Hi, we need a new cart for the mould shops we supply. They move injection moulds and heavy parts from store to machine, and today that takes a forklift and two people in aisles too narrow for either. I want a self-driving battery transfer cart with a scissor-lift deck. It carries 5 t, forwards, sideways and diagonally, and turns on the spot inside a 3.2 m circle. It also has to get through a 1.5 m doorway lengthways. The deck should be at least 2.2 x 1.1 m, go down to 600 mm or lower, and lift the full 5 t by at least 250 mm in under half a minute. The smallest mould has a foot of 600 x 600 mm and stands in the middle. If the power fails, the deck stays where it is.

Loaded, it should do at least 40 m/min on indoor concrete, which can be 5 mm out of level under one wheel. It follows the magnetic tape already on their floors, or a radio remote. The chargers out there are 48 V, so that's the supply, with 6 kW of traction power. One charge has to last an 8 hour shift with about a third of it spent driving. Keep the empty cart under 2.8 t because of the floors. People walk around it all day, so it must stop for them by itself, whichever way it's moving.

We'll build about 20 a year. We have our own lathes, mills, grinders, plate cutting, press brakes, welding and a paint booth. Outside we can call on foundries, forges, heat treaters, gear cutters, extruders, plastics and rubber moulders, and an electronics assembler.

# The design

**What the aisle and the 5 t ask**

At the mass limit the loaded cart is 7.8 t, or 19.1 kN a wheel on four wheels. The cart must change from forward to sideways travel without room to manoeuvre. Steered drive wheels could do it, but a 100 mm wide tread turned on the spot under that load asks 0.6 x 19.1 kN x 25 mm = 287 N m at each steering axis, so four such wheels would need eight drives. Four mecanum wheels do the same with four drives and nothing that steers. I pay in roller loads and rolling losses.

**Where the scissor goes**

Long arms over the wheels would support the deck best. But the chassis top over the wheels is at 469 mm; two tracks of 90 and the 8 mm deck plate bring that to 657, above the 600 limit. So the lift sinks into a well between two bulkheads, with the wheels in the end bays. The arms are 874 between end pivots, and the deck overhangs its middle frame by 716 at each end. Lowered, its top is at 533; raised, at 812.

Each drive module reaches 602 in from the cart's side, which leaves 15 between opposite motors and no room for a battery there. The battery lies under the lift as a drawer through the right wall.

**Lifting**

Payload and deck weigh 52.8 kN. A cylinder pushing the sliding ends along the base would need 52.8 / tan 8.75° = 343 kN at the bottom. Two cylinders between the arm frames need 69 kN each at the bottom and 77 at the top, so the force stays nearly even. With arm weight and friction I take 82 kN. Ball screws of 12 mm lead would need about 170 N m each, plus gearing and a means of keeping them in step. Two 100 mm bore cylinders share one pump: 82 kN is 104 bar, and the relief is sealed at 115 bar, or 90 kN. At 5 L/min they extend 5.3 mm/s, and the 103 mm stroke takes 19 s.

The arms are 40 mm S355 plate, flame cut. At the outer arms' centre eye, 5.9 kN m on a depth of 128 less the 65 bore, plus 71 kN along the arm, gives about 90 MPa. At the top each lower roller carries 52.8 x 450/771 / 2 = 15.4 kN. The rollers are hardened and crowned, on 450 HB wear bars. Half the load landing first on a bearer 1 m off the middle would lift a roller with 24.5 x 550/771 / 2 = 8.7 kN, so each track has a second bar on the roller's other side, sized for 12 kN.

**Wheels and drives**

The wheel is about as large as the lowered deck allows: 445, plus 17.5 of upward travel, is 462.5 under a skirt edge at 473. Eight barrel rollers, 100 x 200, sit at 45° between two steel discs. Taking the empty cart as 2510 kg, each wheel carries 18.4 kN, at times on one roller. Its two taper bearings hold 42 kN static each. The treads are polyurethane cured on steel cores. At 640 a year they are the only piece with its own mould.

Taking rolling resistance as 3%, driving needs 2210 N, or 123 N m a wheel. Starting at 0.3 m/s² adds 125. A 1500 W motor gives 4.8 N m; through 70:1 at 92% that is 309 N m. I rate the wheel at 180 continuous, and the drives' current limit allows 450. At 3000 rpm the cart does 60 m/min. A separate spindle on two 75 mm taper bearings carries the wheel, so the reducer sees torque only.

Without suspension, a hollow would unload one wheel, and a mecanum cart then slews. Each carrier slides on two upright profile rails under two die springs, 1130 N/mm together. Payload sinks the chassis 12.3 kN / 1130 = 10.9 mm, which leaves 6.6 to the bump stop. A 5 mm hollow under one wheel moves each spring only about 1.25, against 2.5 of droop. The wheel load, 177 off the springs, puts 3.26 kN m on the rails, or 10 kN on each of four blocks.

**Frame and deck**

The wheel arches cut the side walls, so an unbroken 8 mm floor between the bulkheads is the tension chord. Girders and side walls carry the lift base. The deck is 8 mm plate on cross ribs and a boxed middle frame. A full load on just two bearers across the deck, 2 m apart, puts 24.5 kN on each end, 497 outside that frame, or 6.1 kN m on each side. The skirt alone would come to yield at its corner there, and someone will forget a third bearer. So a 20 mm strap is welded over each of the four joints, from the frame's web to 350 out along the skirt. Counting 150 of plate a side and leaving out the side ribs, the joint sees 226 MPa, and the skirt 230 where the strap ends, out of 345 for the 20 mm strap and 355 for the skirt. The straps add 18 kg and stand 20 proud of the deck, less than the safety edges do.

At twenty carts a year nearly everything is laser-cut plate, sawn section or turned bar, much of it welded. Surfaces that need accuracy are machined after welding: rail seats, pivot bores and the carriers' registers. Brackets are bolted into their own bays and reamed for dowels together with the top plate. The lift's pins are turned from 42CrMo4, and the two centre pins are ground as well.

I buy motors, reducers, bearings, rails, springs, hydraulics, battery, scanners, safety edges and controllers.

**Stopping, power and cables**

Two 270° scanners on opposite corners look all round, with a safety edge at each end and stop buttons on both ends and the panel. A safety controller cuts torque and the supply to brakes, pump and valve, so the brakes grip. The battery is 48 V, 200 Ah. Driving at 40 m/min takes about 1.8 kW with 80% efficiency, so a shift uses 4.9 kWh driving and about 1.5 for controls and lifts, out of 9.6.

Drives and controllers sit in a closed box on the floor, on an aluminium plate that passes their heat to it. Cables cross the steel through grommets and have slack at the sprung motors. Steel pipes bring oil to a block on the lift base, and two hoses, bent no tighter than 75 mm radius, follow the cylinders.

**Putting it together, and taking it apart**

Weldments are machined and painted first. Wheel modules go up into their bays, drives slide in from outside, then the wheels go on. Electrics follow, then the lift from above, the deck, the power pack through its hatch, and the battery last. For service, a wheel comes off and its motor, reducer and spindle draw out through the arch as one cartridge; the suspension stays. With the deck above 785, a 25 mm chock pushed in from outside blocks the right lower roller and props the empty deck.

**Check against the brief**

- 5 t: lift force met by calculation, 82 kN a cylinder against 90 at the relief, with the friction in it to be measured. With a third of the load on each deck rib, a 600 x 600 foot gives about 260 MPa of 345 where the outer ribs are only 22 deep, and two bearers 2 m apart give 230, both to be proved with 125% load standing.
- Deck size, low height and lift: met, 2438 x 1219, 533 and 279 mm.
- Lift time: met by calculation, 19 s.
- Doorway and turning circle: met, 1345 wide and 2.85 m over the scanner brackets.
- 40 m/min: met on motor speed, 60 forwards and sideways and 60 / √2 = 42 diagonally. But diagonally only two wheels drive, and at 3% each needs 174 N m of the 180 I rate. That is too close on a guess, so a higher continuous rating has to be confirmed for the reducer before release. Rolling resistance, above all sideways, is to be tested.
- Floor 5 mm out: met by calculation, loaded and empty.
- 48 V and 6 kW: met, four motors of 1500 W.
- One shift: about 6.4 of 9.6 kWh, to be tested.
- Under 2.8 t: estimated at about 2.5 t; to be weighed.
- Deck holds without power: check and hose-burst valves, to be tested.
- Tape, remote and stopping for people: provided, to be tested on site. The loaded stopping distance in each direction sets the scanners' fields, and has to be worked out first from the drives' ramp and the brakes' torque. Sideways, stopping rests on the scanners alone, as the long sides have no safety edge.
- Stopping for a hand under the lowering deck: missed, as nothing on the deck's rim shuts the lowering valve.

The weak spots are my own trades. The treads squeeze about 10% at mid-roller and 17% where one roller hands over to the next, so the cart should not stand loaded for days. Whether it ever must is still to be asked of the buyer, and the treads' lasting set and heat over a shift must be worked out with the moulder's data. The lowered deck closes to 2 mm over the side walls without a trip bar, so it moves only while a control is held, with a sounder on. That doesn't save a second person's hand on the far side, so before release a trip edge all round the deck's rim must shut the lowering valve. The model doesn't have it: its seat past wheels and straps, its give against the distance in which the deck stops, and a lead that follows the lift have to be worked out first. The lift has end switches but no height encoder, so heights between are set by eye.

design.py (build123d, millimetres) builds the pieces and their assembly, and ends with product, the parts list, where each made piece names the folder of its shop programs. Its other words: bodies: what moves as one, the first standing still; joins: how the copies of a body hold; joints: a tree, each at 0 in the pose drawn; stops: copies that meet at the end of a range; loops: pins that close a linkage; couples: gears, screws, belts and cables; rolls: how it runs on the floor; springs: their two ends; cables: drawn only; order: each copy with the way it comes from, and how far; show: about six seconds of the product at work; along: threaded on before the wire is fixed; carries: the load of its use; yearly: how many are made in a year; spec: the ratings, loads, sizes and flows of such a product; drives: what moves each axis; tools: tool points with their payload; tolerances: datums, sizes and fits that matter, by piece. Part 1 of 4:

FILE: design.py
"""Mecanum-wheel AGV transfer cart, 5 t, with a hydraulic scissor lift."""

from math import acos, asin, atan2, cos, degrees, dist, radians, sin, tan

from build123d import *


# ------------------------------------------------------------------ sizes
# x runs across the cart, y along it; the control side is -x, the fixed end of the lift +y.
LENGTH, WIDTH = 2438, 1219
END, SIDE = LENGTH / 2, WIDTH / 2
DECK_LOW, LIFT, DECK_TOP = 533, 279, 745
PAYLOAD = 5000
FIT = 0.05  # running clearance, off the shaft
SNUG = 0.03  # locating fit, off the shaft
TIGHT = 0.05  # interference of pins, bushes and bearing cups
SEAT_FIT = 0.02  # interference of a bearing's cone (m5), a roller's cup (N7) and a dowel
LEAD_IN = 1
EDGE_BREAK = 0.3  # ground at 45 degrees on the cut edges of the plates that a hand meets; they are drawn square

# Wheel
WHEEL_R, WHEEL_W, AXLE_Y = 222.5, 220, 875
ROLLERS, ROLLER_ANGLE, ROLLER_D, ROLLER_L = 8, 45, 100, 200
ROLLER_PITCH_R = WHEEL_R - ROLLER_D / 2
TREAD_END_D, TREAD_BEVEL = 75.6, 3
CORE_D, CORE_END_D, CORE_BORE, CUP_SPAN = 64, 54, 40, 150  # the tread is 18 thick in the middle and 11 at the ends
ROLLER_BEARING_OD, ROLLER_BEARING_W, ROLLER_SEAL_W = 47, 17, 7  # 33005, back to back, and a lip seal outside each
# The axle's nuts clamp one stack between the discs: collar, cone, spacer, cone, collar; none of their force passes through the bearings' rollers.
# Each spacer is ground to its own roller: the gap measured between its seated cones, plus ROLLER_PLAY, of which the nuts take back 0.03.
# Its two collars are then faced so that the stack fills the discs' pockets. Bearings of nominal width are drawn
ROLLER_PLAY, SPACER_STOCK = 0.1, 0.8  # the stock covers two bearings' widths, which add 0 to 0.64
SPACER_D, SPACER_BORE, SPACER_L, COLLAR_D, COLLAR_L = 38, 26, CUP_SPAN + ROLLER_PLAY, 35, 11
SPACER_END_D, SPACER_END_L = 30, 4  # the abutment of a 33005 cone's small end: on the inner ring alone and clear of the cage
AXLE_D, AXLE_THREAD, AXLE_PLAIN, AXLE_L, AXLE_FIT = 25, 16, 236, 286, 0.02
DISC_D, DISC_T, DISC_BORE, DISC_CHAMFER, DISC_REGISTER = 425, 38, 190, 10, 3
DISC_FACE = WHEEL_W / 2 - DISC_T
POCKET_D, POCKET_FLOOR = 96, SPACER_L / 2 + ROLLER_BEARING_W + COLLAR_L
NOTCH_D, NUT_SEAT = 38, 122
# A hub and its two discs are a numbered set. Before plating they are screwed together, with setting bars through the axles' holes,
# and the dowel holes are reamed through disc and hub at once; the disc's part is then eased, so that it comes off its dowels
DISC_PCD, DISC_DOWEL_D, DISC_DOWEL_ANGLE, DISC_SINK = 218, 10, 67.5, 11
HUB_D, HUB_L = 240, 2 * (DISC_FACE + DISC_REGISTER)
HUB_START = DISC_T - DISC_REGISTER
WEB_FROM, WEB_TO, HUB_PCD, HUB_SINK = 58, 135, 95, 13  # depths count inward from the wheel's outer face
HUB_TAP_DEPTH, HUB_DOWEL_DEPTH, HUB_BORE = 20, 15, 34
CAP_D, CAP_L, CAP_SINK = 48, 20, 18

# Spindle unit
NOSE_D, NOSE_L, SPINDLE_FLANGE_D, SPINDLE_FLANGE_T, NOSE_TAP_DEPTH = 60, 30, 125, 18, 26
SEAL_D, SEAL_W, NECK_D, NECK_L = 90, 12, 82, 8
BEARING_D, BEARING_OD, BEARING_W = 75, 115, 25  # 32015 X
BEARINGS_AT = (169, 229)
SPINDLE_FROM, SPINDLE_TO, LOCK_NUT_AT = WEB_TO - NOSE_L, 270, BEARINGS_AT[1] + BEARING_W
SHAFT_D, SHAFT_BORE_L, SPLINES, SPLINE_D, SPLINE_W = 32, 48, 8, 38, 6  # splined shaft ISO 14, 8 x 32 x 38
KEYWAY_W, TOOTH_W, TOOTH_D = SPLINE_W + 0.04, SPLINE_W - 0.05, SPLINE_D - 0.4  # its sliding fit, at mid-limits: H11 on d10, and a11 over the teeth
CHIP_ROOM_D, CHIP_ROOM_L = 42, 8
HOUSING_FROM, HOUSING_D, HOUSING_FLANGE_D, HOUSING_FLANGE_T, HOUSING_PCD = 155, 170, 235, 18, 212
HOUSING_SHOULDER_D, SPIGOT_D, SPIGOT_L = 105, 125, 5
# A ring joins spindle unit, reducer and motor into one cartridge. With the wheel off, its two plugs pulled through the top plate's window
# and the six housing screws out, it is drawn through the carrier and the wheel arch; the suspension stays on the cart
RING_D, RING_PCD, RING_TAP_DEPTH = 184, 156, 12

# Carrier, drive and suspension
CARRIER_AT, CARRIER_T, CARRIER_W, CARRIER_H, SHOULDER_W, PILOT_DEPTH = 255, 30, 380, 290, 490, 10
FRAME, PILOT_D, PILOT_L, FRAME_PCD = 130, 110, 4, 145  # servo flange 130
REDUCER_AT, REDUCER_L, MOTOR_L, MOTOR_SHAFT_D = CARRIER_AT + CARRIER_T, 120, 197, 22
MOTOR_AT, RATIO = REDUCER_AT + REDUCER_L, 70
POWER_PLUG_AT, ENCODER_PLUG_AT, PLUG_TOP = 115, 170, 88
RAIL_X, RAIL_W, RAIL_H, RAIL_L, RAIL_PITCH, RAIL_MID = 150, 28, 26, 280, 80, 7.5  # profile rail 30
GUIDE_H, RUNNER_W, RUNNER_L, RUNNER_HOLES, RUNNER_Y = 45, 60, 97, 40, 80
GUIDE_SEAT, SEAT_ROOM, RUNNER_THREAD, RUNNER_SINK, RAIL_SINK = 1, 0.2, 10, 8, 12  # rails and runners lie in seats milled after welding
RAIL_SEAT_TO = 160
CLAMP_HOLE, CARRIER_CLAMPS, WALL_CLAMPS = 6.6, (180, 210), (356, 210)  # they hold carrier and wall on the mill
SEAT_Z = 454  # the module's mounting face
BRACKET_L, BRACKET_W, BRACKET_T = 605, 220, 30
BRACKET_UNDER = SEAT_Z - BRACKET_T - WHEEL_R
BRACKET_WALL_AT, BRACKET_WALL_T, GUSSET_T, GUSSET_X, GUSSET_L, GUSSET_H = REDUCER_AT + GUIDE_H - 2 * GUIDE_SEAT, 25, 15, 100, 95, 230
POST_X, POST_AT, MODULE_DOWEL_D = 272.5, 287, 16
MODULE_BOLTS = [(s * x, depth) for x, depth in ((222.5, 275), (POST_X, 460)) for s in (-1, 1)]
# Each bracket is numbered to its bay. Before paint it is bolted there, square to the chassis, and the dowel holes are reamed
# through top plate and bracket at once; the top plate's part is then eased, so that the module comes off it
MODULE_DOWELS = [(s * POST_X, 365) for s in (-1, 1)]
DROOP, BUMP = 2.5, 17.5
SPRING_OD, SPRING_ID, SPRING_FREE, SPRING_L = 63, 38, 127, 124
EAR_TOP, EAR_T, EAR_L, EAR_W, EAR_HOLE = BRACKET_UNDER - SPRING_L, 25, 117, 65, 24
POST_D, POST_THREAD, POST_STUD, POST_L, POST_FLATS, POST_FLAT_L = 36, 20, 25, 186, 30, 16

# Chassis
PLATE, BOTTOM, CORNER_R = 8, 48, 50
INSIDE, FLOOR_Z = SIDE - PLATE, BOTTOM + PLATE
ARCH_R, ARCH_Z, ARCH_GAP = 235, WHEEL_R + BUMP, 115
NOTCH_L, NOTCH_Z = 1020, 433
WEB_T, BULKHEAD_Y = 10, 530
BAY_Y = BULKHEAD_Y + WEB_T
TOP_T, TOP_W, TOP_FROM, WINDOW_W, WINDOW_FROM, WINDOW_TO = 15, 730, 525, 220, 660, 1160
FENDER_FROM, FENDER_L, BEAD_LEG = 357, AXLE_Y - ARCH_GAP - BAY_Y, 8
GIRDER_X, GIRDER_TOP, BAY_GIRDER_X = 440, 243, 112
MOTOR_WAY_W, MOTOR_WAY_Z = 160, (130, 370)
LOOM_Z, LOOM_SLOT, GIRDER_SLOT_Y, GIRDER_SLOT_Z = 222, (216, 44), 205, 150  # cable ways
BAY_HOLE_D, BAY_HOLE_Y, BAY_HOLE_Z = 56, 1160, 110
CABLE_TRAY_L, DRAIN_D = 600, 12
SIDE_BOLT_Y, SIDE_BOLT_Z = 327, 374
RECESS_W, RECESS_H, RECESS_Z, RECESS_DEPTH, SHEET = 330, 200, 176, 45, 4
TRAY_RELIEF, CORNER_GAP = 1.5, 0.3  # of folded trays: in sheet thicknesses, and in mm
PANEL_W, PANEL_H, PANEL_T = 322, 192, 2
SCREEN_W, SCREEN_H, SCREEN_UP, SCREEN_CUT, SCREEN_HOLES = 204, 145, 8, (172, 117), (186, 128)
BUTTON_X, BUTTON_PITCH, BUTTON_HOLE, BUTTON_L = 133, 65, 22.5, 42  # 22 mm controls
BUTTONS = [(s * BUTTON_X, k * BUTTON_PITCH) for s in (-1, 1) for k in (1, 0, -1)]
PANEL_SCREWS = [(s * BUTTON_X, k * BUTTON_PITCH / 2) for s in (-1, 1) for k in (1, -1)]
DOOR_W, DOOR_H, DOOR_Y, DOOR_Z, DOOR_GAP = 200, 193, -420, 180.5, 2
HINGE_D, HINGE_L, HINGE_PIN_D, HINGE_PIN_L, HINGE_PITCH = 12, 25, 6, 16, 114
LATCH_X, LATCH_UP, LATCH_BARREL, LATCH_SCREW = -64, 14, 19, -58
STOP_X, STOP_Z, SURROUND_D, SURROUND_T, SURROUND_PCD = 400, 375, 95, 4, 82
CUP_D, CUP_BORE, CUP_DEPTH, CUP_FLOOR = 68, 60, 13, 3  # the mushroom stands 10 proud of its surround
EYE_X, EYE_Z = 500, 365
EDGE_Z, EDGE_H, EDGE_DEPTH, EDGE_SCREWS, EDGE_LEAD_X = 110, 30, 35, (-520, -180, 180, 520), 60
LIGHT_Z, LIGHT_L, LIGHT_H, LIGHT_DEPTH, LIGHT_LEAD_X = 73, 960, 18, 12, -60
LEAD_HOLE, CLIP_REACH = 9, 12
SCANNER_Z, SCANNER_OUT, SCANNER_W, SCANNER_BASE = 127, 42, 60, 21
SHELF_W, SHELF_L, SHELF_H, SHELF_SCREWS = 70, 75, 88, (38, 76)
SCANNER_SCREWS = [(SCANNER_OUT + 24, s * 24) for s in (-1, 1)]

# Scissor
FIXED_Y, BASE_Z, DECK_DROP, ARM_HALF = 450, 347.5, 52.5, 437
ARM_T, ARM_END_R, ARM_KINK = 40, 38, (230, 78)
INNER_X, OUTER_X = 429, 475
PIN_D, BUSH_OD, CENTRE_D, CENTRE_BUSH_OD, TRACK_AXLE_D = 40, 44, 60, 65, 45
PIN_TAIL, KEEPER_T, KEEPER_W, KEEPER_FROM, KEEPER_TO = 12, 6, 60, 16, 44
KEEPER_SCREWS, KEEPER_TAP_DEPTH = [(-18, 32), (18, 32)], 14
LUG_T, LUG_GAP, LUG_ROOT, LUG_TIP, LUG_FRONT, LUG_BACK, EYE_R = 20, 5, 44.5, 48, 34, 41, 42
FORK_W = ARM_T + 2 * (LUG_GAP + LUG_T)
FLANGE_D, BUSH_L, CENTRE_WASHER_D, CLAMP_WASHER_T = 53, 20, 75, 4  # each eye has two flanged bushes ISO 3547
FLANGE_T, CENTRE_FLANGE_T = (BUSH_OD - PIN_D) / 2, (CENTRE_BUSH_OD - CENTRE_D) / 2  # a flange is as thick as its bush's wall
# The welded frames hold their widths to 3, so every eye has 3 of room on each side, and the inner frame 3.5 in the outer. Packs of shim rings DIN 988
# are picked to leave SIDE_PLAY outboard of the arms' eyes, on both sides of the cylinders' butts, and on both sides of the outer arms, where the two packs
# together always fill the centre pin's shoulder. One more sets each track roller TRACK_GAP from its web; the rod eyes float.
# Each pack is drawn as one ring of its usual thickness
SIDE_PLAY, PIVOT_SHIM_D = 0.2, 50
PIVOT_SHIM_T, CENTRE_SHIM_T = LUG_GAP - FLANGE_T - SIDE_PLAY, OUTER_X - INNER_X - ARM_T - CENTRE_FLANGE_T - SIDE_PLAY
BOSS_D, BOSS_L = 90, 30  # lengthens the centre pin's seat in the inner arm
CENTRE_HEAD_D, CENTRE_HEAD_T, CENTRE_THREAD, CENTRE_STUD = 66, 8, 30, 31
CENTRE_X, CENTRE_SEAT = INNER_X - BOSS_L, BOSS_L + ARM_T
CENTRE_L = OUTER_X + ARM_T - CENTRE_X + CENTRE_FLANGE_T + SIDE_PLAY + CENTRE_SHIM_T
CENTRE_CROSS_HOLE = CENTRE_L + CLAMP_WASHER_T + 14.5
# A track is a web and two bars of wear plate, clamped on a copper-edged gauge bar that backs the roots. Each bar is bevelled on its outer side,
# preheated and welded through its full thickness, and the seam is ground flush: a roller that lifts with 12 kN gives it 180 MPa at most
TRACK_H, TRACK_L, BAR_W, BAR_T, BAR_BEVEL, BASE_WEB_T, DECK_WEB_T = 90, 982, 45, 12, 10, 15, 12
# The rollers are hardened and crowned, so that 6 mrad of tilt keeps them off their edges; 15.4 kN gives 1400 MPa, and the bars yield at 1950
TRACK_ROLLER_D, TRACK_ROLLER_W, CROWN_R, ROLLER_EDGE, ROLLER_BUSH_L, TRACK_GAP, AXLE_GAP = 65, 34, 1000, 2, 30, 1, 4
# Shims are picked from 1 to 3 thick to suit the welded frames; the usual thickness is drawn
SHIM_T, SHIM_W, SHIM_UP, SHIM_DOWN, SIDE_WASHER_T = 2, 50, 50, 12, 2.5
BASE_X, BASE_UNDER = INSIDE - SHIM_T, BASE_Z - TRACK_ROLLER_D / 2 - BAR_T
BASE_BEAM_W, BASE_BEAM_T, BASE_BEAM_Y = 120, 6, (-370, FIXED_Y)
BASE_BEAM_H = BASE_UNDER - GIRDER_TOP
LOWER_ROLLER_X, UPPER_ROLLER_X = (x - TRACK_GAP - TRACK_ROLLER_W for x in (BASE_X - BASE_WEB_T, SIDE - DECK_WEB_T))
PAD_D, PAD_X, PAD_Y = 36, 574, 470
# The down switch faces the deck's track. The up switch faces the side of the left outer arm, which covers it at every lower height and slides past it;
# the arm's upper edge leaves it at the top of the lift, so a broken lead stops the pump too. It is set along its slot under rated load.
# The pistons are then still 3 short of their glands, and 6 when empty
DOWN_SWITCH_Y, DOWN_SWITCH_L, DOWN_GAP, UP_SWITCH_Y, UP_SWITCH_L, UP_GAP = 265, 70, 1.5, -306, 50, 3
SWITCH_BLOCK, SWITCH_SLOT, SWITCH_OUT = (56, 34, 8), (36, 12.5), 28
# The service chock is pushed in from outside, behind the right lower roller; it goes in with the deck anywhere above 785
CHOCK_D, CHOCK_Y, CHOCK_PITCH, CHOCK_GRIP, CHOCK_PLATE_W, CHOCK_PLATE_T = 25, -380, 74, 25, 50, 6
CHOCK_REACH, CHOCK_SCREW_Z = SIDE - LOWER_ROLLER_X - 1, BASE_Z - CHOCK_PITCH / 2
TORQUE_TUBE_D, TORQUE_TUBE_T, TORQUE_TUBE_AT = 110, 20, (-120, -8)  # places on an arm: along, across
LUG_SEAT_D, LUG_SEAT_PLAY = 108, 0.4  # turned on the torque tube's ends
BEAM_D, BEAM_AT, TIE_D, TIE_T, TIE_AT = 90, (345, 6), 60, 8, (-325, -2)
WELD_BEVEL = 18  # on the ends of torque tube and cylinder beam
ROD_PIN_AT, BUTT_PIN_AT, CYLINDER_X = (70, -150), (370, -95), 350
BORE_D, BARREL_D, ROD_D, BARREL_FROM, BARREL_TO, CYLINDER_EYE_R = 100, 121, 56, 58, 284, 36
RELIEF_BAR, OVER_TRAVEL = 115, 20  # the cylinders' stroke of 110 would take the empty deck so far past the top of its lift
HOSE_BLOCK, HOSE_BLOCK_Y, HOSE_X, HOSE_BLOCK_SCREWS = (150, 40, 34), 425, 50, [(-20, 0), (20, 0)]

# Deck
DECK_R, DECK_EDGE_R, SKIRT_H, END_BEAM_T, SKIRT_HOLE = 40, 5, 60, 12, 46
FRAME_L = TRACK_L + 2 * END_BEAM_T
# Straps outside the four joints of skirt and web carry a full load on two bearers 2 m apart; they reach so far in and out from the end beam's face
STRAP_T, STRAP_H, STRAP_PAD_H, STRAP_IN, STRAP_OUT = 20, 60, 82, 120, 350
RIB, RIB_T, SIDE_RIB_L, CROSS_RIB_Y = 50, 4, 660, (750, 1000)
# Three ribs span from track to track; their ends are shallow where the closed arms pass
DECK_RIB_T, DECK_RIB_H, DECK_RIB_TAPER, CENTRE_RIB_END, BAY_RIB_END, CENTRE_RIB_Y, BAY_RIB_Y = 25, 70, (300, INNER_X - 5), 42, 22, 20, 190
DECK_UNDER = DECK_TOP - PLATE
PAD_H = DECK_LOW - PLATE - TRACK_H - (BASE_UNDER + TRACK_H)

# The battery is a drawer: it slides out through the right side, and plugs in by itself as it goes home
BATTERY_AT, BATTERY, FOOT_T = (70, -292), (940, 440, 136), 4
BATTERY_SCREWS = [(s * (BATTERY[0] / 2 + 14), k * 120) for s in (-1, 1) for k in (-1, 1)]  # their tips pass between the slide strips
FOOT_SLOT = 4  # the holes at the plug's end place the battery; those in its far foot are slots, so much longer than wide
STRIP_L, STRIP_W, STRIP_T, STRIP_Y, STRIP_SCREWS, STRIP_SINK = 960, 40, 6, 160, (-450, -150, 150, 450), 11.2
TRAY_T, TRAY_Z, TRAY_FROM, TRAY_GAP = 6, FLOOR_Z + STRIP_T, -BATTERY[0] / 2 - 30, 1
TRAY_FRONT, TRAY_FRONT_W, TRAY_FRONT_H, TRAY_NECK = SIDE - BATTERY_AT[0], 556, 166, 20
TRAY_SCREWS, HAND_SLOT, HAND_SLOTS = [(s * 262, z) for s in (-1, 1) for z in (45, 133)], (100, 28), [(-110, 105), (110, 105)]
GUIDE_BAR, GUIDE_BAR_L, GUIDE_LEAD_IN = (12, 20), 860, (40, 6)
DRAWER_W, DRAWER_TOP = BATTERY[1] + 8, TRAY_Z + TRAY_T + BATTERY[2] + 6
BEAM_SEAT, BEAM_SEAT_L = (25, 30), 490  # over the drawer's opening; the track beam rests on it
DOCK_AT, DOCK, DOCK_OUT, DOCK_IN, DOCK_PLUG = (-250, 137), (76, 70), 55, 35, (56, 50, 25)  # the blind-mate connector; (y, z) on the girder
POLE_D, POLE_L, POLES = 10, 16, (-13, 13)  # its plus and minus pins

# The power pack hangs on the right girder, at (y, z), behind a hatch in the right wall. Filler, valve and contactor are reached there,
# and with its pipe, leads and four screws off it comes straight out
PACK_AT, PACK_AXIS, PACK_FOOT, PACK_SCREWS = (256, 150), 78, (70, 166, 6), [(s * 22, k * 72) for s in (-1, 1) for k in (-1, 1)]
HATCH_AT, HATCH, HATCH_LAP = (254, 164), (480, 200), 22
HATCH_SCREWS = [(s * (HATCH[0] + HATCH_LAP) / 2, z) for s in (-1, 1) for z in (-85, 13)] + [(k * (HATCH[0] + HATCH_LAP) / 6, (HATCH[1] + HATCH_LAP) / 2) for k in (-3, -1, 1, 3)]

# Electrics under the lift, in a closed box: middle (x, y), body (w, l, h), screw places
BOX_AT, BOX_W, BOX_L, BOX_H, BOX_T = (0, 148), 562, 400, 200, 3
LID_T, LID_RIM, LID_ROOM, GASKET_W, GASKET_T, GASKET_SET = 2, 15, 5, 12, 6, 4
PILLAR_D, PILLARS = 16, [(s * 258, k * 178) for s in (-1, 1) for k in (-1, 1)]
ENTRY, SIDE_ENTRY_Z = (204, 26), 190
BACKPLATE, BACKPLATE_SCREWS = (548, 386, 6), [(s * x, y) for s in (-1, 1) for x, y in ((245, 67), (225, -176))]
PLATE_Z = FLOOR_Z + BACKPLATE[2]
UNITS = {
    "Servo drive": ([(x, 56) for x in (-87, -29, 29, 87)], (50, 170, 105)),
    "Main contactor": ([(-168, 60)], (70, 80, 80)),
    "Precharge resistor": ([(-168, 165)], (28, 50, 16)),
    "Precharge relay": ([(-115, 204)], (40, 50, 40)),
    "Radio receiver": ([(20, 204)], (90, 60, 40)),
    "Fuse block": ([(170, 56)], (70, 160, 40)),
    "Minus bar": ([(-228, 80)], (36, 160, 30)),
}
SOUNDER_AT, SOUNDER = (-360, 430), (50, 50, 35)
UNIT_FOOT, UNIT_FOOT_T = 14, 5
DIN_Y, DIN_FROM, DIN_L, DIN_W, DIN_H, DIN_SCREWS = 298, -240, 480, 35, 7.5, (15, 240, 465)  # top-hat rail TS 35
RAIL_UNITS = {"Safety controller": (-240, 135, 100), "Controller": (-103, 140, 75), "Converter": (39, 60, 100), "Terminal strip": (100, 140, 45)}  # from x, width, height
BOARD_AT, BOARD, BOARD_UP = (150, 204), (110, 90, 1.6), 10
BOARD_HOLES = [(s * (BOARD[0] / 2 - 5), k * (BOARD[1] / 2 - 5)) for s in (-1, 1) for k in (-1, 1)]
BOARD_OUTPUTS = [(28 * k, -36) for k in (-1, 0, 1)]
BOARD_SUPPLY, BOARD_INPUTS = (-37, 36), (28, 36)
# Behind the door, at (y, z) on the girder
ISOLATOR_AT, ISOLATOR, SOCKET_AT, SOCKET = (-475, 135), (70, 70, 50), (-360, 118), (56, 40, 60)
FUSE_AT, FUSE, PUMP_PORT_AT, PUMP_PORT = (-440, 218), (36, 110, 40), (-345, 195), (30, 30, 50)
TAPE_SENSOR, TAPE_SCREWS = (165, 30, 22), [(-70, 0), (70, 0)]  # at the foot of each bulkhead's outer face
ANTENNA_AT, ANTENNA_STUD = (-50, 274), 20  # (y, z) on the right wall
# Where each cable passes the box's wall: (place along the entry, diameter)
END_LANES = {"stop": [(-15, 5), (15, 5)], "edge": [(EDGE_LEAD_X, 4)], "light": [(LIGHT_LEAD_X, 4)], "scanner": [(-72, 5)], "tape": [(0, 5)],
             "drives": [(s * (SIDE - MOTOR_AT - plug), d) for s in (-1, 1) for plug, d in ((POWER_PLUG_AT, 12), (ENCODER_PLUG_AT, 7))]}
PANEL_LANES = [(-83, 11), (-59, 11), *[(-35 + 11 * k, 4) for k in range(12)]]
PUMP_LANES = [(-60, 8), (-35, 8), (-10, 4), (PACK_AT[0] - GIRDER_SLOT_Y, 4), (-85, 4)]

PITCH = {3: 0.5, 4: 0.7, 5: 0.8, 6: 1, 8: 1.25, 10: 1.5, 12: 1.75, 16: 2, 20: 2.5}
CLEAR = {3: 3.4, 4: 4.5, 5: 5.5, 6: 6.6, 8: 9, 10: 11, 12: 13.5, 20: 22}
SINK = {6: 11, 8: 14, 10: 17.5, 12: 20}


# ------------------------------------------------------------------ worked-out places
def scissor(deck_top):
    """The arms' angle, and the frames of the outer and the inner arm (x along the arm, z across the cart)."""
    angle = asin((deck_top - DECK_DROP - BASE_Z) / (2 * ARM_HALF))
    centre = Pos(0, FIXED_Y - ARM_HALF * cos(angle), BASE_Z + ARM_HALF * sin(angle)) * Plane.YZ.location
    return degrees(angle), centre * Rot(Z=degrees(angle)), centre * Rot(Z=-degrees(angle))


def point(frame, *p):
    return tuple(round(v, 4) for v in (frame * Pos(*p)).position)


def heading(frame, *way):
    return tuple(round(a - b, 4) for a, b in zip(point(frame, *way), point(frame, 0, 0, 0)))


def aimed(base, start, goal):
    """At start, with y pointing to goal."""
    return base * Pos(*start) * Rot(Z=degrees(atan2(goal[1] - start[1], goal[0] - start[0])) - 90)


def cylinder_length(deck_top):
    _, outer, inner = scissor(deck_top)
    return dist(point(outer, *BUTT_PIN_AT), point(inner, *ROD_PIN_AT))


def circle_of(pcd, count, start=90):
    return [(pcd / 2 * cos(radians(start + 360 * k / count)), pcd / 2 * sin(radians(start + 360 * k / count))) for k in range(count)]


def corners(w, h):
    return [(s * w / 2, k * h / 2) for s in (-1, 1) for k in (-1, 1)]


def shifted(points, by):
    return [(x + by[0], y + by[1]) for x, y in points]


def foot_screws(size):
    return [(0, s * (size[1] + UNIT_FOOT) / 2) for s in (-1, 1)]


def roller_frame(k, hand):
    """Roller k in its wheel: z along the roller, y away from the axle."""
    return Rot(Z=360 * k / ROLLERS) * Pos(0, ROLLER_PITCH_R, 0) * Rot(Y=hand * ROLLER_ANGLE)


ANGLE, OUTER, INNER = scissor(DECK_TOP)
CYLINDER_SHUT, CYLINDER_NOW, CYLINDER_UP, CYLINDER_OUT = (cylinder_length(z) for z in (DECK_LOW, DECK_TOP, DECK_LOW + LIFT, DECK_LOW + LIFT + OVER_TRAVEL))
SWITCH_X = BASE_X - BASE_WEB_T - BAR_W / 2
DISC_SCREWS, DISC_DOWELS = circle_of(DISC_PCD, ROLLERS), circle_of(DISC_PCD, 2, 90 + DISC_DOWEL_ANGLE)
HUB_SCREWS, HOUSING_SCREWS, FRAME_SCREWS = circle_of(HUB_PCD, 6), circle_of(HOUSING_PCD, 6, 0), circle_of(FRAME_PCD, 4, 45)
RING_SCREWS = circle_of(RING_PCD, 4, 0)
RUNNERS = corners(2 * RAIL_X, 2 * RUNNER_Y)
RUNNER_SCREWS = [p for at in RUNNERS for p in shifted(corners(RUNNER_HOLES, RUNNER_HOLES), at)]
RAIL_HOLES = [(0, RAIL_PITCH * (k - 1.5)) for k in range(4)]
RAIL_SCREWS = [p for s in (-1, 1) for p in shifted(RAIL_HOLES, (s * RAIL_X, RAIL_MID))]
SURROUND_SCREWS = circle_of(SURROUND_PCD, 4, 45)
ROD_LUG_L, BUTT_LUG_L = dist(ROD_PIN_AT, TORQUE_TUBE_AT), dist(BUTT_PIN_AT, BEAM_AT)
UNIT_SCREWS = [p for places, size in UNITS.values() for at in places for p in shifted(foot_screws(size), at)]
GIRDER_SCREWS = [p for at, size in ((ISOLATOR_AT, ISOLATOR), (SOCKET_AT, SOCKET), (PUMP_PORT_AT, PUMP_PORT)) for p in shifted(foot_screws(size), at)]
FUSE_SCREWS, DOCK_SCREWS = (shifted([p[::-1] for p in foot_screws(size)], at) for at, size in ((FUSE_AT, FUSE), (DOCK_AT, DOCK)))
STRIPS = [(INSIDE - 10 - STRIP_L / 2, BATTERY_AT[1] + s * STRIP_Y) for s in (-1, 1)]
STRIP_HOLES = [(x, 0) for x in STRIP_SCREWS]
TAPE_Z = BOTTOM + TAPE_SENSOR[1] / 2

# ------------------------------------------------------------------ features
MIDDLE = [(0, 0)]
FROM_BASE = (Align.CENTER, Align.CENTER, Align.MIN)


def boss(d, z0, z1, at=MIDDLE, mode=Mode.ADD):
    with Locations([(x, y, min(z0, z1)) for x, y in at]):
        Cylinder(d / 2, abs(z1 - z0), align=FROM_BASE, mode=mode)


def bore(d, z0, z1, at=MIDDLE):
    boss(d, z0, z1, at, Mode.SUBTRACT)


def block(w, h, z0, z1, at=MIDDLE, mode=Mode.ADD):
    with Locations([(x, y, min(z0, z1)) for x, y in at]):
        Box(w, h, abs(z1 - z0), align=FROM_BASE, mode=mode)


def tapped(d, face, depth, at=MIDDLE):
    """A blind thread from a face; its core hole goes three pitches deeper."""
    bore(d, face, face + depth, at)
    bore(round(d - PITCH[d] + 0.01, 1), face, face + depth + 3 * PITCH[d] * (1 if depth > 0 else -1), at)


def break_rims(part, size, *rims):
    """Chamfers the centred circular edges given as (diameter, z)."""
    chamfer([e for e in part.edges().filter_by(GeomType.CIRCLE) for d, z in rims
             if abs(2 * e.radius - d) < 0.01 and (e.arc_center - Vector(0, 0, z)).length < 0.01], size)


def panel(x0, x1, y0, y1, r=0, mode=Mode.ADD):
    with Locations(((x0 + x1) / 2, (y0 + y1) / 2)):
        RectangleRounded(x1 - x0, y1 - y0, r, mode=mode) if r else Rectangle(x1 - x0, y1 - y0, mode=mode)


def holes(d, at):
    with Locations(list(at)):
        Circle(d / 2, mode=Mode.SUBTRACT)


def arch(y):
    """The wheel arch about the axle at y, open at the top."""
    holes(2 * ARCH_R, [(y, ARCH_Z)])
    panel(y - ARCH_R, y + ARCH_R, 0, ARCH_Z, mode=Mode.SUBTRACT)
    panel(y - ARCH_GAP, y + ARCH_GAP, ARCH_Z, SEAT_Z + 1, mode=Mode.SUBTRACT)


def wrap(grow, thick, radius, leg_end):
    """Plan of a band round one end of the cart; its outside stands grow beyond the cart's outline."""
    with BuildSketch() as band:
        RectangleRounded(WIDTH + 2 * grow, LENGTH + 2 * grow, radius + grow)
        RectangleRounded(WIDTH + 2 * (grow - thick), LENGTH + 2 * (grow - thick), radius + grow - thick, mode=Mode.SUBTRACT)
        panel(-WIDTH, WIDTH, -LENGTH, leg_end, mode=Mode.SUBTRACT)
    return band.sketch.moved(Pos(0, -END))


def make_ring(outside, inside, length):
    with BuildPart() as ring:
        boss(outside, 0, length)
        bore(inside, 0, length)
    return ring.part


def make_box_tube(w, h, wall, length):
    with BuildPart() as tube:
        with BuildSketch(Plane.XY.offset(-length / 2)):
            RectangleRounded(w, h, 1.5 * wall)
            RectangleRounded(w - 2 * wall, h - 2 * wall, 0.5 * wall, mode=Mode.SUBTRACT)
        extrude(amount=length)
    return tube.part


# ------------------------------------------------------------------ chassis
def drawer_way():
    panel(BATTERY_AT[1] - DRAWER_W / 2, BATTERY_AT[1] + DRAWER_W / 2, 0, DRAWER_TOP, 6, Mode.SUBTRACT)


def make_side_wall(controls=False):
    with BuildPart() as wall:
        with BuildSketch():
            panel(-AXLE_Y, AXLE_Y, BOTTOM, SEAT_Z)
            arch(-AXLE_Y)
            arch(AXLE_Y)
            panel(-NOTCH_L / 2, NOTCH_L / 2, NOTCH_Z, SEAT_Z + 20, 4, Mode.SUBTRACT)
            holes(CLEAR[12], [(s * SIDE_BOLT_Y, SIDE_BOLT_Z) for s in (-1, 1)])
            if controls:
                with Locations((0, RECESS_Z)):
                    Rectangle(RECESS_W, RECESS_H, mode=Mode.SUBTRACT)
                with Locations((DOOR_Y, DOOR_Z)):
                    RectangleRounded(DOOR_W, DOOR_H, 4, mode=Mode.SUBTRACT)
            else:  # battery drawer, hatch, service chock and antenna
                drawer_way()
                with Locations(HATCH_AT):
                    RectangleRounded(*HATCH, 20, mode=Mode.SUBTRACT)
                holes(6, shifted(HATCH_SCREWS, HATCH_AT))
                holes(8, shifted(TRAY_SCREWS, (BATTERY_AT[1], TRAY_Z)))
                holes(CHOCK_D + 1, [(CHOCK_Y, BASE_Z), (CHOCK_Y, BASE_Z - CHOCK_PITCH)])
                holes(6, [(CHOCK_Y, CHOCK_SCREW_Z)])
                holes(12.5, [ANTENNA_AT])
        extrude(amount=PLATE)
    return wall.part


def make_control_wall():
    return make_side_wall(controls=True)


def make_hatch():
    with BuildPart() as hatch:
        with BuildSketch():
            panel(-HATCH[0] / 2 - HATCH_LAP, HATCH[0] / 2 + HATCH_LAP, BOTTOM + 2 - HATCH_AT[1], HATCH[1] / 2 + HATCH_LAP, 8)
            holes(CLEAR[6], HATCH_SCREWS)
        extrude(amount=SHEET)
    return hatch.part


def end_wall_holes():
    """Holes of the end face as (diameter, [(x, z), ...])."""
    stops = [(s * STOP_X, STOP_Z) for s in (-1, 1)]
    return [(CUP_D + 1, stops), (4, [p for at in stops for p in shifted(SURROUND_SCREWS, at)]),
            (CLEAR[12], [(s * EYE_X, EYE_Z) for s in (-1, 1)]), (CLEAR[5], [(x, EDGE_Z) for x in EDGE_SCREWS]),
            (LEAD_HOLE, [(EDGE_LEAD_X, EDGE_Z), (LIGHT_LEAD_X, LIGHT_Z)])]


# On the end wall's rounded corner, x pointing out along the diagonal
SCANNER_CORNER = Pos(CORNER_R - SIDE, -CORNER_R, SCANNER_Z) * Rot(Z=135) * Pos(CORNER_R, 0, 0)


def make_end_wall():
    with BuildPart() as wall:
        extrude(wrap(0, PLATE, CORNER_R, AXLE_Y).moved(Pos(Z=BOTTOM)), SEAT_Z - BOTTOM)
        with BuildSketch(Plane.YZ):
            panel(AXLE_Y - END, AXLE_Y - END + ARCH_R, 0, ARCH_Z)
            panel(AXLE_Y - END, AXLE_Y - END + ARCH_GAP, ARCH_Z, SEAT_Z)
            with Locations((AXLE_Y - END, ARCH_Z)):
                Circle(ARCH_R)
        extrude(amount=SIDE, both=True, mode=Mode.SUBTRACT)
        with Locations(Plane.XZ.location):
            for d, places in end_wall_holes():
                bore(d, 0, PLATE, places)
        with Locations(SCANNER_CORNER * Plane.YZ.location):
            bore(5, 1, -PLATE - 1, [(0, z) for z in SHELF_SCREWS])
    return wall.part


def make_bulkhead():
    """Toe jacks go under its two ends."""
    with BuildPart() as bulkhead:
        with BuildSketch():
            panel(-INSIDE, INSIDE, BOTTOM, SEAT_Z)
            with Locations((0, LOOM_Z)):
                SlotOverall(*LOOM_SLOT, mode=Mode.SUBTRACT)
            holes(4, shifted(TAPE_SCREWS, (0, TAPE_Z)))
        extrude(amount=WEB_T)
    return bulkhead.part


def make_floor():
    """The frame's tension chord: it runs unbroken from bulkhead to bulkhead."""
    with BuildPart() as floor:
        block(2 * INSIDE, 2 * BULKHEAD_Y, 0, PLATE)
        bore(8, 0, PLATE, shifted(BACKPLATE_SCREWS, BOX_AT))
        bore(5, 0, PLATE, [p for at in STRIPS for p in shifted(STRIP_HOLES, at)])
        bore(4, 0, PLATE, shifted(foot_screws(SOUNDER), SOUNDER_AT))
        bore(DRAIN_D, 0, PLATE, corners(2 * GIRDER_X + 140, 2 * BULKHEAD_Y - 80) + corners(2 * GIRDER_X - 60, 2 * BULKHEAD_Y - 80))  # drains
    return floor.part


def tray_front_holes():
    holes(CLEAR[8], TRAY_SCREWS)
    with Locations(HAND_SLOTS):
        SlotOverall(*HAND_SLOT, mode=Mode.SUBTRACT)


def make_battery_tray():
    """Its front is bent up, and closes the opening in the right wall."""
    with BuildPart() as tray:
        with BuildSketch(Plane.XZ):
            panel(2 * TRAY_FROM, TRAY_FRONT + TRAY_T, 0, TRAY_FRONT_H, 2 * TRAY_T)
            panel(2 * TRAY_FROM, TRAY_FRONT, TRAY_T, TRAY_FRONT_H, TRAY_T, Mode.SUBTRACT)
            panel(TRAY_FROM, TRAY_FRONT + TRAY_T, 0, TRAY_NECK, mode=Mode.INTERSECT)
        extrude(amount=BATTERY[1] / 2, both=True)
        with BuildSketch(Plane.YZ.offset(TRAY_FRONT)):
            panel(-TRAY_FRONT_W / 2, TRAY_FRONT_W / 2, TRAY_NECK, TRAY_FRONT_H, 6)
            tray_front_holes()
        extrude(amount=TRAY_T)
        bore(6, 0, TRAY_T, BATTERY_SCREWS)
    return tray.part


def make_slide_strip():
    with BuildPart() as strip:
        block(STRIP_L, STRIP_W, 0, STRIP_T)
        bore(CLEAR[5], 0, STRIP_T, STRIP_HOLES)
        depth = (STRIP_SINK + 1 - CLEAR[5]) / 2  # the heads lie 0.5 under the face
        with Locations([(x, y, STRIP_T - depth) for x, y in STRIP_HOLES]):
            Cone(CLEAR[5] / 2, (STRIP_SINK + 1) / 2, depth, align=FROM_BASE, mode=Mode.SUBTRACT)
    return strip.part


def make_tray_guide():
    """The tray runs along its face y = 0; both ends have a lead-in."""
    half, (along, across) = GUIDE_BAR_L / 2, GUIDE_LEAD_IN
    side = [(half - along, 0), (half, across), (half, GUIDE_BAR[0])]
    with BuildPart() as guide:
        with BuildSketch():
            Polygon(*side, *[(-x, y) for x, y in side[::-1]], align=None)
        extrude(amount=GUIDE_BAR[1])
    return guide.part


def make_beam_seat():
    with BuildPart() as seat:
        block(*BEAM_SEAT, -BEAM_SEAT_L / 2, BEAM_SEAT_L / 2)
    return seat.part


def make_cable_tray():
    """Shields the leads under the motors from the floor; they are tied down through its slots."""
    with BuildPart() as tray:
        with BuildSketch():
            Rectangle(2 * BAY_GIRDER_X, CABLE_TRAY_L)
            with GridLocations(42, 140, 5, 3):
                SlotOverall(20, 8, rotation=90, mode=Mode.SUBTRACT)
        extrude(amount=SHEET)
    return tray.part


def make_main_girder(controls=False):
    with BuildPart() as girder:
        with BuildSketch():
            panel(-BULKHEAD_Y, BULKHEAD_Y, FLOOR_Z, GIRDER_TOP)
            if controls:
                with Locations((GIRDER_SLOT_Y, GIRDER_SLOT_Z)):
                    SlotOverall(*LOOM_SLOT, mode=Mode.SUBTRACT)
                with Locations(DOCK_AT):
                    RectangleRounded(DOCK[1] + 4, DOCK[0] + 4, 4, mode=Mode.SUBTRACT)
                holes(4, GIRDER_SCREWS + FUSE_SCREWS + DOCK_SCREWS)
            else:
                drawer_way()
                holes(8, shifted(PACK_SCREWS, PACK_AT))
        extrude(amount=WEB_T)
    return girder.part


def make_control_girder():
    return make_main_girder(controls=True)


def make_bay_girder():
    with BuildPart() as girder:
        with BuildSketch():
            panel(BAY_Y, END - PLATE, BOTTOM, SEAT_Z)
            panel(AXLE_Y - MOTOR_WAY_W / 2, AXLE_Y + MOTOR_WAY_W / 2, *MOTOR_WAY_Z, 20, Mode.SUBTRACT)
            holes(BAY_HOLE_D, [(BAY_HOLE_Y, BAY_HOLE_Z)])
        extrude(amount=WEB_T)
    return girder.part


def on_top_plate(places):
    return [(s * (SIDE - depth), AXLE_Y + x) for s in (-1, 1) for x, depth in places]


def make_top_plate():
    with BuildPart() as plate:
        with BuildSketch():
            panel(-TOP_W / 2, TOP_W / 2, TOP_FROM, END, 2)
            panel(-WINDOW_W / 2, WINDOW_W / 2, WINDOW_FROM, WINDOW_TO, 8, Mode.SUBTRACT)
            holes(CLEAR[20], on_top_plate(MODULE_BOLTS))
            holes(MODULE_DOWEL_D, on_top_plate(MODULE_DOWELS))
        extrude(amount=TOP_T)
    return plate.part


def make_inner_fender():
    with BuildPart() as fender:
        block(INSIDE - FENDER_FROM, FENDER_L, 0, PLATE)
    return fender.part


def make_corner_fender():
    with BuildPart() as fender:
        with BuildSketch() as plan:
            panel(FENDER_FROM, INSIDE, AXLE_Y + ARCH_GAP, END - PLATE)
            fillet(plan.vertices().group_by(Axis.X)[-1].sort_by(Axis.Y)[-1], CORNER_R - PLATE)
        extrude(amount=PLATE)
    return fender.part


def make_weld_bead():
    """The fillet between a top plate's edge and a fender; it is left as laid."""
    with BuildPart() as bead:
        with BuildSketch(Plane.XZ):
            with BuildLine():
                Polyline((0, BEAD_LEG), (0, 0), (BEAD_LEG, 0))
                SagittaArc((0, BEAD_LEG), (BEAD_LEG, 0), 1)
            make_face()
        extrude(amount=FENDER_L / 2, both=True)
    return bead.part


def recess_cutouts(mode):
    with Locations((0, SCREEN_UP)):
        RectangleRounded(SCREEN_W, SCREEN_H, 4, mode=mode)
    for d, places in ((36, BUTTONS), (4, PANEL_SCREWS)):
        with Locations(places):
            Circle(d / 2, mode=mode)


def folded_tray(w, h, depth, sheet):
    """Four flanges stand up from z = 0, round a room of w x h."""
    # The four corners and their bend reliefs are welded shut; they are drawn as they leave the brake
    with BuildPart() as tray:
        for plane, width, length in ((Plane.XZ, w, h), (Plane.YZ, h, w)):
            with BuildSketch(plane):
                panel(-width / 2 - sheet, width / 2 + sheet, -sheet, 2 * depth, 2 * sheet)
                panel(-width / 2, width / 2, 0, 2 * depth, sheet, Mode.SUBTRACT)
                panel(-width, width, depth, 3 * depth, mode=Mode.SUBTRACT)
                panel(sheet - width / 2, width / 2 - sheet, -sheet, 0, mode=Mode.SUBTRACT)
            extrude(amount=length / 2 - 2 * sheet, both=True)
            with BuildSketch(plane):
                for x in (-width / 2 - sheet, width / 2):
                    panel(x, x + sheet, TRAY_RELIEF * sheet, depth)
            extrude(amount=length / 2 - CORNER_GAP, both=True)
        with BuildSketch(Plane.XY.offset(-sheet)):
            Rectangle(w - 2 * sheet, h - 2 * sheet)
            with Locations(corners(w - 2 * sheet, h - 2 * sheet)):
                Rectangle(2 * sheet, 2 * sheet, mode=Mode.SUBTRACT)  # bend reliefs
        extrude(amount=sheet)
    return tray.part


def make_recess():
    """A tray, welded behind the opening in the control wall; z points out of the cart."""
    with BuildPart() as tray:
        add(folded_tray(RECESS_W, RECESS_H, RECESS_DEPTH - PLATE, SHEET))
        with BuildSketch():
            recess_cutouts(Mode.ADD)
        extrude(amount=-SHEET, mode=Mode.SUBTRACT)
    return tray.part


def make_panel():
    with BuildPart() as plate:
        with BuildSketch():
            RectangleRounded(PANEL_W, PANEL_H, 3)
            with Locations((0, SCREEN_UP)):
                RectangleRounded(*SCREEN_CUT, 1, mode=Mode.SUBTRACT)
            holes(BUTTON_HOLE, BUTTONS)
            holes(CLEAR[4], PANEL_SCREWS + shifted(corners(*SCREEN_HOLES), (0, SCREEN_UP)))
        extrude(amount=PANEL_T)
    return plate.part


def make_door():
    with BuildPart() as door:
        with BuildSketch():
            RectangleRounded(DOOR_W - 2 * DOOR_GAP, DOOR_H - 2 * DOOR_GAP, 2)
            holes(LATCH_BARREL + 0.5, [(LATCH_X, LATCH_UP)])
            holes(CLEAR[4], [(LATCH_X, LATCH_UP + LATCH_SCREW)])
        extrude(amount=PLATE)
    return door.part


def make_door_stop():
    with BuildPart() as stop:
        with BuildSketch():
            RectangleRounded(40, 30, 2)
        extrude(amount=SHEET)
    return stop.part


def make_hinge_pin():
    with BuildPart() as half:
        boss(HINGE_D, -HINGE_L, 0)
        boss(HINGE_PIN_D - 0.2, 0, HINGE_PIN_L)
        break_rims(half, LEAD_IN, (HINGE_D, -HINGE_L), (HINGE_PIN_D - 0.2, HINGE_PIN_L))
    return half.part


def make_hinge_socket():
    with BuildPart() as half:
        boss(HINGE_D, 0, HINGE_L)
        bore(HINGE_PIN_D, 0, HINGE_PIN_L + 2)
        break_rims(half, LEAD_IN, (HINGE_D, HINGE_L))
    return half.part


def make_stop_surround():
    with BuildPart() as cup:
        boss(SURROUND_D, 0, SURROUND_T)
        boss(CUP_D, -CUP_DEPTH - CUP_FLOOR, 0)
        bore(CUP_BORE, -CUP_DEPTH, SURROUND_T)
        bore(BUTTON_HOLE, -CUP_DEPTH - CUP_FLOOR, 0)
        break_rims(cup, LEAD_IN, (SURROUND_D, SURROUND_T), (CUP_BORE, SURROUND_T), (CUP_D, -CUP_DEPTH - CUP_FLOOR))
        bore(CLEAR[4], 0, SURROUND_T, SURROUND_SCREWS)
    return cup.part


def make_scanner_bracket():
    with BuildPart() as bracket:
        with BuildSketch(Plane.XZ):
            panel(0, 2 * SHELF_L, 0, 2 * SHELF_H, 2 * SHEET)
            panel(SHEET, 2 * SHELF_L, SHEET, 2 * SHELF_H, SHEET, Mode.SUBTRACT)
            panel(0, SHELF_L, 0, SHELF_H, mode=Mode.INTERSECT)
        extrude(amount=SHELF_W / 2, both=True)
        bore(4, 0, SHEET, SCANNER_SCREWS)
        with Locations(Plane.YZ.location):
            bore(CLEAR[5], 0, SHEET, [(0, z) for z in SHELF_SCREWS])
    return bracket.part


def make_box_wall(width, entry_at):
    with BuildPart() as wall:
        with BuildSketch():
            panel(-width / 2, width / 2, 0, BOX_H)
            with Locations(entry_at):
                RectangleRounded(*ENTRY, 4, mode=Mode.SUBTRACT)
        extrude(amount=BOX_T)
    return wall.part


def make_box_end():
    return make_box_wall(BOX_W, (0, LOOM_Z - FLOOR_Z))


def make_box_side():
    return make_box_wall(BOX_L - 2 * BOX_T, (GIRDER_SLOT_Y - BOX_AT[1], SIDE_ENTRY_Z - FLOOR_Z))


def make_lid_pillar():
    """The lid seats on it, which sets the gasket's squeeze."""
    with BuildPart() as pillar:
        boss(PILLAR_D, 0, BOX_H + GASKET_SET)
        tapped(6, BOX_H + GASKET_SET, -14)
    return pillar.part


def make_box_lid():
    with BuildPart() as lid:
        add(folded_tray(BOX_W + 2 * LID_ROOM, BOX_L + 2 * LID_ROOM, LID_RIM, LID_T))
        bore(CLEAR[6], -LID_T, 0, PILLARS)
    return lid.part


def backplate_threads():
    return [(4, UNIT_SCREWS + [(DIN_FROM + x, DIN_Y) for x in DIN_SCREWS]), (3, shifted(BOARD_HOLES, BOARD_AT))]

def make_backplate():
    with BuildPart() as plate:
        with BuildSketch():
            Rectangle(*BACKPLATE[:2])
            holes(CLEAR[8], BACKPLATE_SCREWS)
            with Locations(corners(*BACKPLATE[:2])):
                RectangleRounded(56, 56, 6, mode=Mode.SUBTRACT)  # room for the pillars
            for d, places in backplate_threads():
                holes(d, shifted(places, [-v for v in BOX_AT]))
        extrude(amount=BACKPLATE[2])
    return plate.part


def make_output_board():
    with BuildPart() as board:
        block(*BOARD[:2], 0, BOARD[2])
        bore(3.2, 0, BOARD[2], BOARD_HOLES)
    return board.part


# ------------------------------------------------------------------ wheel
def disc_roller(k, hand):
    """Roller k seen from a disc, whose inner face is z = 0."""
    return Pos(Z=-DISC_FACE) * roller_frame(k, hand)


def make_disc(hand):
    with BuildPart() as disc:
        boss(DISC_D, 0, DISC_T)
        bore(DISC_BORE, 0, DISC_T)
        bore(HUB_D, 0, DISC_REGISTER)
        break_rims(disc, DISC_CHAMFER, (DISC_D, DISC_T))
        break_rims(disc, LEAD_IN, (DISC_BORE, DISC_T), (HUB_D, 0))
        bore(CLEAR[10], 0, DISC_T, DISC_SCREWS)
        bore(SINK[10], DISC_T - DISC_SINK, DISC_T, DISC_SCREWS)
        bore(DISC_DOWEL_D, 0, DISC_T, DISC_DOWELS)
        with Locations([disc_roller(k, hand) for k in range(ROLLERS)]):
            bore(POCKET_D, POCKET_FLOOR - POCKET_D / 2 - 1, POCKET_FLOOR)
            bore(AXLE_D, POCKET_FLOOR - 1, NUT_SEAT)
            bore(NOTCH_D, NUT_SEAT, NUT_SEAT + 60)
            block(NOTCH_D, 50, NUT_SEAT, NUT_SEAT + 60, [(0, 25)], Mode.SUBTRACT)
    return disc.part


def make_right_disc():
    return make_disc(1)


def make_left_disc():
    return make_disc(-1)


def make_hub():
    web_from, web_to = WEB_FROM - HUB_START, WEB_TO - HUB_START
    with BuildPart() as hub:
        boss(HUB_D - 2 * FIT, 0, HUB_L)
        bore(DISC_BORE, 0, web_from)
        bore(DISC_BORE, web_to, HUB_L)
        bore(HUB_BORE, 0, HUB_L)
        bore(CAP_D, web_from, web_from + CAP_SINK)
        bore(NOSE_D, web_to - NOSE_L - 1, web_to)
        break_rims(hub, LEAD_IN, (HUB_D - 2 * FIT, 0), (HUB_D - 2 * FIT, HUB_L), (NOSE_D, web_to), (CAP_D, web_from))
        bore(CLEAR[12], web_from, web_to, HUB_SCREWS)
        bore(SINK[12], web_from, web_from + HUB_SINK, HUB_SCREWS)
        for face, way in ((0, 1), (HUB_L, -1)):
            tapped(10, face, way * HUB_TAP_DEPTH, DISC_SCREWS)
            bore(DISC_DOWEL_D - SEAT_FIT, face, face + way * HUB_DOWEL_DEPTH, [(-way * x, y) for x, y in DISC_DOWELS])
    return hub.part


def make_hub_cap():
    with BuildPart() as cap:
        boss(CAP_D - 0.4, 0, CAP_L)
        bore(CLEAR[12], 0, CAP_L)
        bore(SINK[12], CAP_L - HUB_SINK, CAP_L)
        break_rims(cap, LEAD_IN, (CAP_D - 0.4, 0), (CAP_D - 0.4, CAP_L))
    return cap.part


def barrel(middle_d, end_d, length):
    """The arc of a barrel in the plane (radius, z)."""
    return ThreePointArc((end_d / 2, -length / 2), (middle_d / 2, 0), (end_d / 2, length / 2))


def make_roller_core():
    half = ROLLER_L / 2
    with BuildPart() as core:
        with BuildSketch(Plane.XZ):
            with BuildLine():
                crown = barrel(CORE_D, CORE_END_D, ROLLER_L)
                Polyline(crown @ 1, (CORE_BORE / 2, half), (CORE_BORE / 2, -half), crown @ 0)
            make_face()
        revolve(axis=Axis.Z)
        for s in (-1, 1):
            bore(ROLLER_BEARING_OD - SEAT_FIT, s * half, s * CUP_SPAN / 2)
            break_rims(core, 0.5, (ROLLER_BEARING_OD - SEAT_FIT, s * half))
    return core.part


def make_tread():
    with BuildPart() as tread:
        with BuildSketch(Plane.XZ):
            with BuildLine():
                inside = barrel(CORE_D, CORE_END_D, ROLLER_L)
                crown = barrel(ROLLER_D, TREAD_END_D, ROLLER_L - 2 * TREAD_BEVEL)
                Line(inside @ 0, crown @ 0)
                Line(inside @ 1, crown @ 1)
            make_face()
        revolve(axis=Axis.Z)
    return tread.part


AXLE_GROUND = AXLE_D - AXLE_FIT  # g6
AXLE_THREAD_FROM = AXLE_PLAIN / 2 + 3


def make_roller_axle():
    with BuildPart() as axle:
        boss(AXLE_THREAD, -AXLE_L / 2, AXLE_L / 2)
        boss(AXLE_GROUND, -AXLE_PLAIN / 2, AXLE_PLAIN / 2)
        break_rims(axle, LEAD_IN, *[(d, s * l / 2) for d, l in ((AXLE_THREAD, AXLE_L), (AXLE_GROUND, AXLE_PLAIN)) for s in (-1, 1)])
    return axle.part


def make_roller_collar():
    """The seal runs on it, and keeps it in the roller until the axle is in."""
    with BuildPart() as collar:
        boss(COLLAR_D, 0, COLLAR_L)
        bore(AXLE_D + FIT, 0, COLLAR_L)
        break_rims(collar, 0.5, *[(d, z) for d in (COLLAR_D, AXLE_D + FIT) for z in (0, COLLAR_L)])
    return collar.part


def make_roller_spacer(length=SPACER_L):
    shoulder = SPACER_L / 2 - SPACER_END_L
    with BuildPart() as spacer:
        boss(SPACER_END_D, -length / 2, length / 2)
        boss(SPACER_D, -shoulder, shoulder)
        bore(SPACER_BORE, -length / 2, length / 2)
        break_rims(spacer, 2 * LEAD_IN, (SPACER_D, -shoulder), (SPACER_D, shoulder))
    return spacer.part


# ------------------------------------------------------------------ wheel module
JOURNAL_D, CUP_SEAT_D = BEARING_D + SEAT_FIT, BEARING_OD - TIGHT  # m5 and P6, both ground


def splines(d, width, z0, z1, mode):
    with PolarLocations(0, SPLINES // 2, angular_range=180):
        block(d, width, z0, z1, mode=mode)


def make_spindle():
    flange_end, journal = NOSE_L + SPINDLE_FLANGE_T, BEARINGS_AT[0] - SPINDLE_FROM
    thread, end = LOCK_NUT_AT - SPINDLE_FROM, SPINDLE_TO - SPINDLE_FROM
    with BuildPart() as spindle:
        boss(NOSE_D - FIT, 0, NOSE_L)
        boss(SPINDLE_FLANGE_D, NOSE_L, flange_end)
        boss(NECK_D, flange_end, flange_end + NECK_L)  # the flange's taps run out here
        boss(SEAL_D, flange_end + NECK_L, journal)
        boss(JOURNAL_D, journal, thread - 5)
        boss(BEARING_D - 3, thread - 5, thread - 1)  # thread relief
        boss(BEARING_D, thread - 1, end)  # M75 x 2
        bore(SHAFT_D, end - SHAFT_BORE_L, end)
        bore(CHIP_ROOM_D, end - SHAFT_BORE_L - CHIP_ROOM_L, end - SHAFT_BORE_L)
        break_rims(spindle, LEAD_IN, (NOSE_D - FIT, 0), (SPINDLE_FLANGE_D, NOSE_L), (SPINDLE_FLANGE_D, flange_end), (SEAL_D, journal), (BEARING_D, end), (SHAFT_D, end))
        splines(SPLINE_D, KEYWAY_W, end - SHAFT_BORE_L, end, Mode.SUBTRACT)
        bore(12, NOSE_L, flange_end, HUB_SCREWS)
        tapped(12, 0, NOSE_TAP_DEPTH)
    return spindle.part


def make_bearing_housing():
    face = CARRIER_AT - HOUSING_FROM
    end = face + SPIGOT_L
    with BuildPart() as housing:
        boss(HOUSING_D, 0, face)
        boss(HOUSING_FLANGE_D, face - HOUSING_FLANGE_T, face)
        boss(SPIGOT_D - FIT, face, end)
        bore(HOUSING_SHOULDER_D, 0, end)
        bore(CUP_SEAT_D, 0, BEARINGS_AT[0] + BEARING_W - HOUSING_FROM)
        bore(CUP_SEAT_D, BEARINGS_AT[1] - HOUSING_FROM, end)
        break_rims(housing, LEAD_IN, (HOUSING_D, 0), (CUP_SEAT_D, 0), (CUP_SEAT_D, end), (SPIGOT_D - FIT, end))
        bore(CLEAR[12], face - HOUSING_FLANGE_T, face, HOUSING_SCREWS)
        tapped(8, face, -RING_TAP_DEPTH, RING_SCREWS)
    return housing.part


RING_SINK = 10


def make_drive_ring():
    """Centres housing and reducer on each other, and both in the carrier."""
    with BuildPart() as ring:
        boss(RING_D - 2 * FIT, 0, CARRIER_T)
        bore(PILOT_D, 0, CARRIER_T)
        bore(SPIGOT_D, 0, CARRIER_T - PILOT_DEPTH)
        break_rims(ring, LEAD_IN, (RING_D - 2 * FIT, CARRIER_T), (SPIGOT_D, 0))
        break_rims(ring, 0.5, (PILOT_D, CARRIER_T))
        bore(CLEAR[8], 0, CARRIER_T, FRAME_SCREWS + RING_SCREWS)
        bore(SINK[8], 0, RING_SINK, FRAME_SCREWS)
    return ring.part


def make_carrier():
    shoulder = EAR_TOP - EAR_T
    half = [(CARRIER_W / 2, -CARRIER_H / 2), (SHOULDER_W / 2, 0), (SHOULDER_W / 2, shoulder), (CARRIER_W / 2, shoulder), (CARRIER_W / 2, CARRIER_H / 2)]
    with BuildPart() as carrier:
        with BuildSketch():
            Polygon(*half, *[(-x, y) for x, y in half[::-1]], align=None)
            holes(12, [(s * CARRIER_W / 2, shoulder) for s in (-1, 1)])  # corner reliefs for the ears
        extrude(amount=CARRIER_T)
        bore(RING_D, 0, CARRIER_T)
        break_rims(carrier, LEAD_IN, (RING_D, 0))
        block(RUNNER_W + SEAT_ROOM, CARRIER_H, CARRIER_T - GUIDE_SEAT, CARRIER_T, [(s * RAIL_X, 0) for s in (-1, 1)], Mode.SUBTRACT)
        bore(12, 0, CARRIER_T, HOUSING_SCREWS)
        bore(CLAMP_HOLE, 0, CARRIER_T, corners(*CARRIER_CLAMPS))
        bore(CLEAR[8], 0, CARRIER_T, RUNNER_SCREWS)
        bore(SINK[8], 0, RUNNER_SINK, RUNNER_SCREWS)
    return carrier.part


def make_spring_ear():
    with BuildPart() as ear:
        with BuildSketch():
            panel(CARRIER_W / 2 - POST_X, CARRIER_W / 2 - POST_X + EAR_L, -EAR_W / 2, EAR_W / 2)
            holes(EAR_HOLE, MIDDLE)
        extrude(amount=EAR_T)
    return ear.part


def make_bracket_plate():
    with BuildPart() as plate:
        with BuildSketch():
            panel(-BRACKET_L / 2, BRACKET_L / 2, CARRIER_AT, CARRIER_AT + BRACKET_W, 6)
            holes(POST_THREAD, MODULE_BOLTS + [(s * POST_X, POST_AT) for s in (-1, 1)])
            holes(MODULE_DOWEL_D - SEAT_FIT, MODULE_DOWELS)
        extrude(amount=BRACKET_T)
    return plate.part
